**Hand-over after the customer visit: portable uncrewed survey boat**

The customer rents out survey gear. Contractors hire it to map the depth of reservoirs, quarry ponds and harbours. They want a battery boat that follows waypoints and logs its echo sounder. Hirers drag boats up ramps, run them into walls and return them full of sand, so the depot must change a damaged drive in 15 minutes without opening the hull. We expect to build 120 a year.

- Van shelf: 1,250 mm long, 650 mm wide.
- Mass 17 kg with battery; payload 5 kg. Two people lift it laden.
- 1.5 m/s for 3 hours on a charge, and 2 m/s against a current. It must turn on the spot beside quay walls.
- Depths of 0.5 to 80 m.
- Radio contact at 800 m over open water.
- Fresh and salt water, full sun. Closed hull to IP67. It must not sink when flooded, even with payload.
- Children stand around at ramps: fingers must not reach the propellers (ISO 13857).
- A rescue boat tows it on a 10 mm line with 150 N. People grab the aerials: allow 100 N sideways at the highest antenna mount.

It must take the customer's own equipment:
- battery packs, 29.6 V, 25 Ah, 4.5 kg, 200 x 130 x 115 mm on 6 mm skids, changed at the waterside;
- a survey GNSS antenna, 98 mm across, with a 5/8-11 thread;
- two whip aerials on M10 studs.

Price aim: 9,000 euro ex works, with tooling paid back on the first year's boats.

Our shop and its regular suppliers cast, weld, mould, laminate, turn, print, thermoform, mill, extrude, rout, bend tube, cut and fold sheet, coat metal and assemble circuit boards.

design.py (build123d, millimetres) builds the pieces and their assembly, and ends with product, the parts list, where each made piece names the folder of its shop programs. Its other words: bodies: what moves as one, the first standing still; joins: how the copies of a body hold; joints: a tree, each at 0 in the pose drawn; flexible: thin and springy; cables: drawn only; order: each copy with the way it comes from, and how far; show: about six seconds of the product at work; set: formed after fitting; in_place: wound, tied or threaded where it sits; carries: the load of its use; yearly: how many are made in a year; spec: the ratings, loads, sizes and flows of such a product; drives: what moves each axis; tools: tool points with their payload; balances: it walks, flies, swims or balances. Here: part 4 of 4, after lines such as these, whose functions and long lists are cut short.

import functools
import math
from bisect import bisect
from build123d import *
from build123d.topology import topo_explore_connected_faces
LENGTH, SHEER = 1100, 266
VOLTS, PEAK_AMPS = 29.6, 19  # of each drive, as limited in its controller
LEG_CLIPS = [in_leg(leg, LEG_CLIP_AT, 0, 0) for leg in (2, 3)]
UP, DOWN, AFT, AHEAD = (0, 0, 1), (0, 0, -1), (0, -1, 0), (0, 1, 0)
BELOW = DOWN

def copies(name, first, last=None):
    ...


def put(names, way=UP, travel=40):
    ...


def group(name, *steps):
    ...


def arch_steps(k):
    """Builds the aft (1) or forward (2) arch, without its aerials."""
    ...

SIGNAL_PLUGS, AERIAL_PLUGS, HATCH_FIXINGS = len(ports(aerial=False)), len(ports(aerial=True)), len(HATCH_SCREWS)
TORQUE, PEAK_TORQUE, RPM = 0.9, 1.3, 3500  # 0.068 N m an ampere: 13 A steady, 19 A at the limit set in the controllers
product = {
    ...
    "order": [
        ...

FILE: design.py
        group("aft arch", *arch_steps(1)[1], put(copies("Spare mount", 1, 2), UP, 25), put(copies("Panel nut M10", 1, 2), BELOW, 18), put(copies("Mount cap", 1, 2), UP, 20),
              put("@mast", UP, 20), put("Mast plate-1", BELOW, 20), put("Mast screw-1", BELOW, 30), put(["GNSS base-1", "GNSS dome-1"], UP, 30),
              put(["Socket cap-1", *copies("Aerial plug", AERIAL_PLUGS + 1, AERIAL_PLUGS + 2)], BELOW, 20), {"put": ["Mast tie-1"], "in_place": "tied"}),
        group("forward arch", *arch_steps(2)[1], put(["Grey whip base-1", "Grey whip-1"], UP, 25), put(["White whip base-1", "White whip-1"], UP, 25), put(copies("Panel nut M10", 3, 4), BELOW, 18),
              put(copies("Aerial plug", AERIAL_PLUGS + 3, AERIAL_PLUGS + 4), BELOW, 20), *[put(f"Cable clip-{k + 1}", Plane(clip).z_dir, 20) for k, clip in enumerate(LEG_CLIPS)]),
        put(copies("Arch foot", 1, 4), UP, 20), put("@aft arch", UP, 70), put("@forward arch", UP, 70), put(copies("Foot screw", 1, 8), UP, 35),
        *[put([f"Thruster plug-{k}", f"Plug boot-{k}"], UP, 15) for k in (1, 2)], put(copies("Coax plug", 1, 4), UP, 15),
        {"put": copies("Leg tie", 1, 2), "in_place": "tied"}, put("Charge cap-1", UP, 15),
        put(["Battery-1", "Battery handle-1"], UP, 210),
        # the straps, with their buckles sewn on, lie in the tray before the pack and are closed over it
        {"put": copies("Strap", 1, 2), "in_place": "threaded"},
        put([*copies("Buckle", 1, 2), "Battery plug-1", "Charge plug-1"], UP, 90),
        group("hatch", put("Hatch-1"), put("Hatch seal-1", BELOW, 15), put(copies("Hatch screw", 1, HATCH_FIXINGS), UP, 25), put(copies("Screw retainer", 1, HATCH_FIXINGS), BELOW, 20)),
        put("@hatch", UP, 25),
    ],
    "show": [
        {"move": {"port propeller": 1080, "starboard propeller": 1080}, "seconds": 2, "steady": True},
        {"move": {"port propeller": 1800, "starboard propeller": 360}, "seconds": 1.5, "steady": True},
        {"move": {"port propeller": 2520, "starboard propeller": 1080}, "seconds": 1.5, "steady": True},
        {"move": {"port propeller": 2160, "starboard propeller": 720}, "seconds": 1},
    ],
    "carries": [{"on": ["Battery tray-1"], "newtons": 95}],  # the pack and 5 kg of payload
    "spec": {
        "size": [None, LENGTH, None], "grams": 17000, "volts": VOLTS, "ip": 67,
        "loads": [  # the laden boat on two handles, a tow, full thrust, and a fouled propeller
            *[{"on": name, "newtons": 120, "way": list(UP)} for name in ("Handle-1", "Handle-4")],
            {"on": "Bow eye-1", "newtons": 150, "way": list(AHEAD)},
            {"on": "Duct-1", "newtons": 70, "way": list(AHEAD)},
            {"joint": "port propeller", "newton_metres": PEAK_TORQUE}]},
}
